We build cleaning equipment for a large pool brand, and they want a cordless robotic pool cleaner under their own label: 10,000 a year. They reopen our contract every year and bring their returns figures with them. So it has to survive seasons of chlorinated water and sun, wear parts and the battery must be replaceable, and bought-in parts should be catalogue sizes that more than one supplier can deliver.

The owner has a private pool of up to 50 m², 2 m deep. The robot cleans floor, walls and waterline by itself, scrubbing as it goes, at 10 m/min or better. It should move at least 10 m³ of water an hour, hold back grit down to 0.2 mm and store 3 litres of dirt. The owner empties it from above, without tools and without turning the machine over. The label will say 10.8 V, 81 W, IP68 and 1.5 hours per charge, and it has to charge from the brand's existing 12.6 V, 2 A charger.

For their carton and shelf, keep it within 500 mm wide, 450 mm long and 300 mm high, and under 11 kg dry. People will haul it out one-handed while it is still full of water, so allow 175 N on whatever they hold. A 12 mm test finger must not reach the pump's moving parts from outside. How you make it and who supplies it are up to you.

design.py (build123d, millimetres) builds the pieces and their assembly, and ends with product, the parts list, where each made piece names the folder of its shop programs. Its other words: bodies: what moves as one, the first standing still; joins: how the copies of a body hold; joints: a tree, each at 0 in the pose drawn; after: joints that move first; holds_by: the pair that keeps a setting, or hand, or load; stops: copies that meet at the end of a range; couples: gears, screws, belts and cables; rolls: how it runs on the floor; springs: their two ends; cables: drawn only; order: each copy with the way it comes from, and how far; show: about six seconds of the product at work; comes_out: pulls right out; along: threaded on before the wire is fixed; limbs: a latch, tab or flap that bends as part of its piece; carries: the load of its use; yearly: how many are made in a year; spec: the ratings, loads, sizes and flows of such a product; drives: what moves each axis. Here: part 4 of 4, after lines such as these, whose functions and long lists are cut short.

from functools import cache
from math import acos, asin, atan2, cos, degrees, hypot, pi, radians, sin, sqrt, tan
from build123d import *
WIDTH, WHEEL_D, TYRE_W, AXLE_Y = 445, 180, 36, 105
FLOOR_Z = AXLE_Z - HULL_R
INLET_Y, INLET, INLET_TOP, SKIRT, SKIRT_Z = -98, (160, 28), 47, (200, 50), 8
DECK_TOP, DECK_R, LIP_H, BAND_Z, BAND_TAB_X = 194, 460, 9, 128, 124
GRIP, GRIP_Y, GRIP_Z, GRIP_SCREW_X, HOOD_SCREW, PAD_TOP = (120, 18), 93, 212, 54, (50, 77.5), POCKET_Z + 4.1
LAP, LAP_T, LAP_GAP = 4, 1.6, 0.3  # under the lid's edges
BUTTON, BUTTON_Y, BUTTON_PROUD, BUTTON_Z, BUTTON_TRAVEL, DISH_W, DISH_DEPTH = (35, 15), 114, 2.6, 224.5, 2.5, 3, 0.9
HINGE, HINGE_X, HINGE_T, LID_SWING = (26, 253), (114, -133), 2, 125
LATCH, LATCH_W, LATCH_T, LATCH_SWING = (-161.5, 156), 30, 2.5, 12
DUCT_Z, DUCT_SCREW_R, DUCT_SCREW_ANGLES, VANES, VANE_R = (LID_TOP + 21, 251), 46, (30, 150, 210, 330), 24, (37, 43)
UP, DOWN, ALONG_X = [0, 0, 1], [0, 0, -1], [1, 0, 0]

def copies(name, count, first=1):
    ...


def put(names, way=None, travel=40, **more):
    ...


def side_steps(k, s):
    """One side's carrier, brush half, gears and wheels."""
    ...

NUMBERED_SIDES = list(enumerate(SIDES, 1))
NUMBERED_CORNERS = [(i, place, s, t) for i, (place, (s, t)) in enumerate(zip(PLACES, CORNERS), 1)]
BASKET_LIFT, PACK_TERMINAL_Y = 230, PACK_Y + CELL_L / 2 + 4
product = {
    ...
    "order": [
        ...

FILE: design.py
        {"group": "front panel", "steps": [
            put("Front panel-1"), {"group": "button", "steps": [put("Button-1"), put("Magnet-1", DOWN)]}, put("@button", DOWN), put("Button spring-1", DOWN),
            {"group": "pod", "steps": [put("Switch pod-1"), put("Switch board-1", DOWN), put("Potting-1", in_place="poured")]}, put("@pod", DOWN), put(copies("Pod screw", 2), DOWN)]},
        {"group": "lid", "steps": [
            put("Lid-1"), put(copies("Hinge arm", 2), DOWN, 100), put(copies("Arm screw", 4), DOWN, 100),
            put("Latch spring-1", [0, 1, 0], 30), put("Latch-1", [0, 1, 0], 30), put("Latch pin-1", ALONG_X, 60),
            *[step for k in (1, 2) for step in ({"group": f"bracket {k}", "steps": [put(f"Hinge bracket-{k}"), put(f"Stop screw-{k}", ALONG_X), put(f"Stop nut-{k}", [-1, 0, 0])]},
                                                put(f"@bracket {k}", path=[[-5, 0, 0], [0, 80, 0]]))],
            put(copies("Hinge washer", 2), UP), put(copies("Hinge bolt", 2), ALONG_X, 20), put(copies("Hinge nut", 2), [-1, 0, 0], 20)]},
        {"group": "top panel", "steps": [put("Top panel-1"), put("Grip-1", UP, 70), put(copies("Grip screw", 2), DOWN)]},
        {"group": "hood", "steps": [
            put("Front hood-1"), put("Charge socket-1", [0, -1, 0]), put("Socket nut-1", [0, 1, 0]), put("Socket cap-1", [0, 1, 0]),
            put("@lid", path=[[0, -LAP - 0.5, 0], [0, 0, -22], [0, -100, 0]]), put(copies("Bracket screw", 4), DOWN, 100),
            put("@top panel", UP, 80), put(copies("Top panel screw", 4), DOWN, 100), put("@front panel", UP, 70), put(copies("Front panel screw", 6), DOWN, 100),
            put("Lid panel-1", UP), put(copies("Lid panel screw", 4), DOWN, 100),
            {"group": "rim", "steps": [put("Rim-1"), put("Float-1", UP, 80)]},
            put("@rim", DOWN, 100, turn={"at": [0, -AXLE_Y, DECK_TOP - DECK_R], "axis": [-1, 0, 0], "angle": 0.6}), put(copies("Hood screw", 2), UP, 80)]},
        {"group": "gate", "steps": [put("Gate-1"), put("Inlet flap-1", UP), put("Clamp strip-1", UP), put(copies("Strip screw", 3), UP)]},
        {"group": "basket", "steps": [
            put("Basket-1"), put(copies("Roof mesh", 2), DOWN, 170), *[put(f"Long mesh-{k}", path=[[0, -s * 10, 0], [0, 0, -150]]) for k, s in NUMBERED_SIDES],
            *[put(f"Short mesh-{k}", path=[[-s * 10, 0, 0], [0, 0, -150]]) for k, s in NUMBERED_SIDES],
            put("@gate", DOWN), *[put(f"Gate pin-{k}", [s, 0, 0]) for k, s in NUMBERED_SIDES]]},
        put("Hull-1"), put("Spout ring-1", UP), put("@sealed unit", UP, 90),
        put("Brush support-1", path=[[0, 0, 30], [0, 60, 0]]), put(copies("Drain flap", 2), [0, -1, 0]),
        *[put(f"Flap pin-{i}", path=[[-t * 30, 0, 0], [0, -30, 0]]) for i, place, s, t in NUMBERED_CORNERS],
        put("@basket", UP, 60), put("@hood", UP, 190),
        *[step for k, s in NUMBERED_SIDES for step in side_steps(k, s)],
        put(copies("Tub screw", 4), DOWN),  # last, when the carriers' pilots have lined the tub up
    ],
    "show": [
        {"move": {"button": BUTTON_TRAVEL}, "seconds": 0.2}, {"move": {"button": 0}, "light": True, "seconds": 0.2},
        {"move": {"roll": 400, "impeller": 3600}, "seconds": 2.4, "steady": True},
        {"move": {"right drain flap": 45, "left drain flap": 45, "latch": LATCH_SWING}, "seconds": 0.4},
        {"move": {"lid": LID_SWING, "right drain flap": 0, "left drain flap": 0}, "seconds": 1},
        {"move": {"basket": BASKET_LIFT}, "seconds": 1}, {"move": {"gate catch": 8}, "seconds": 0.1}, {"move": {"gate": 70}, "seconds": 0.7},
    ],
    "carries": [{"on": ["Gate-1"], "newtons": 30}],
    "spec": {
        "grams": 9500, "size": [WIDTH, None, 260], "volts": 10.8, "watts": 81, "ip": 68, "run_hours": 1.5,
        "loads": [{"on": "Grip-1", "newtons": 175, "way": UP, "at": [0, GRIP_Y, GRIP_Z]}],  # lifted out full of water
        "flows": [{"of": "water", "bar": 0.1, "in": [0, INLET_Y, FLOOR_Z + 4], "out": [10, 10, DUCT_Z[1] - 3], "open": {"inlet flap": 70}, "bore": 20}],
    },
}
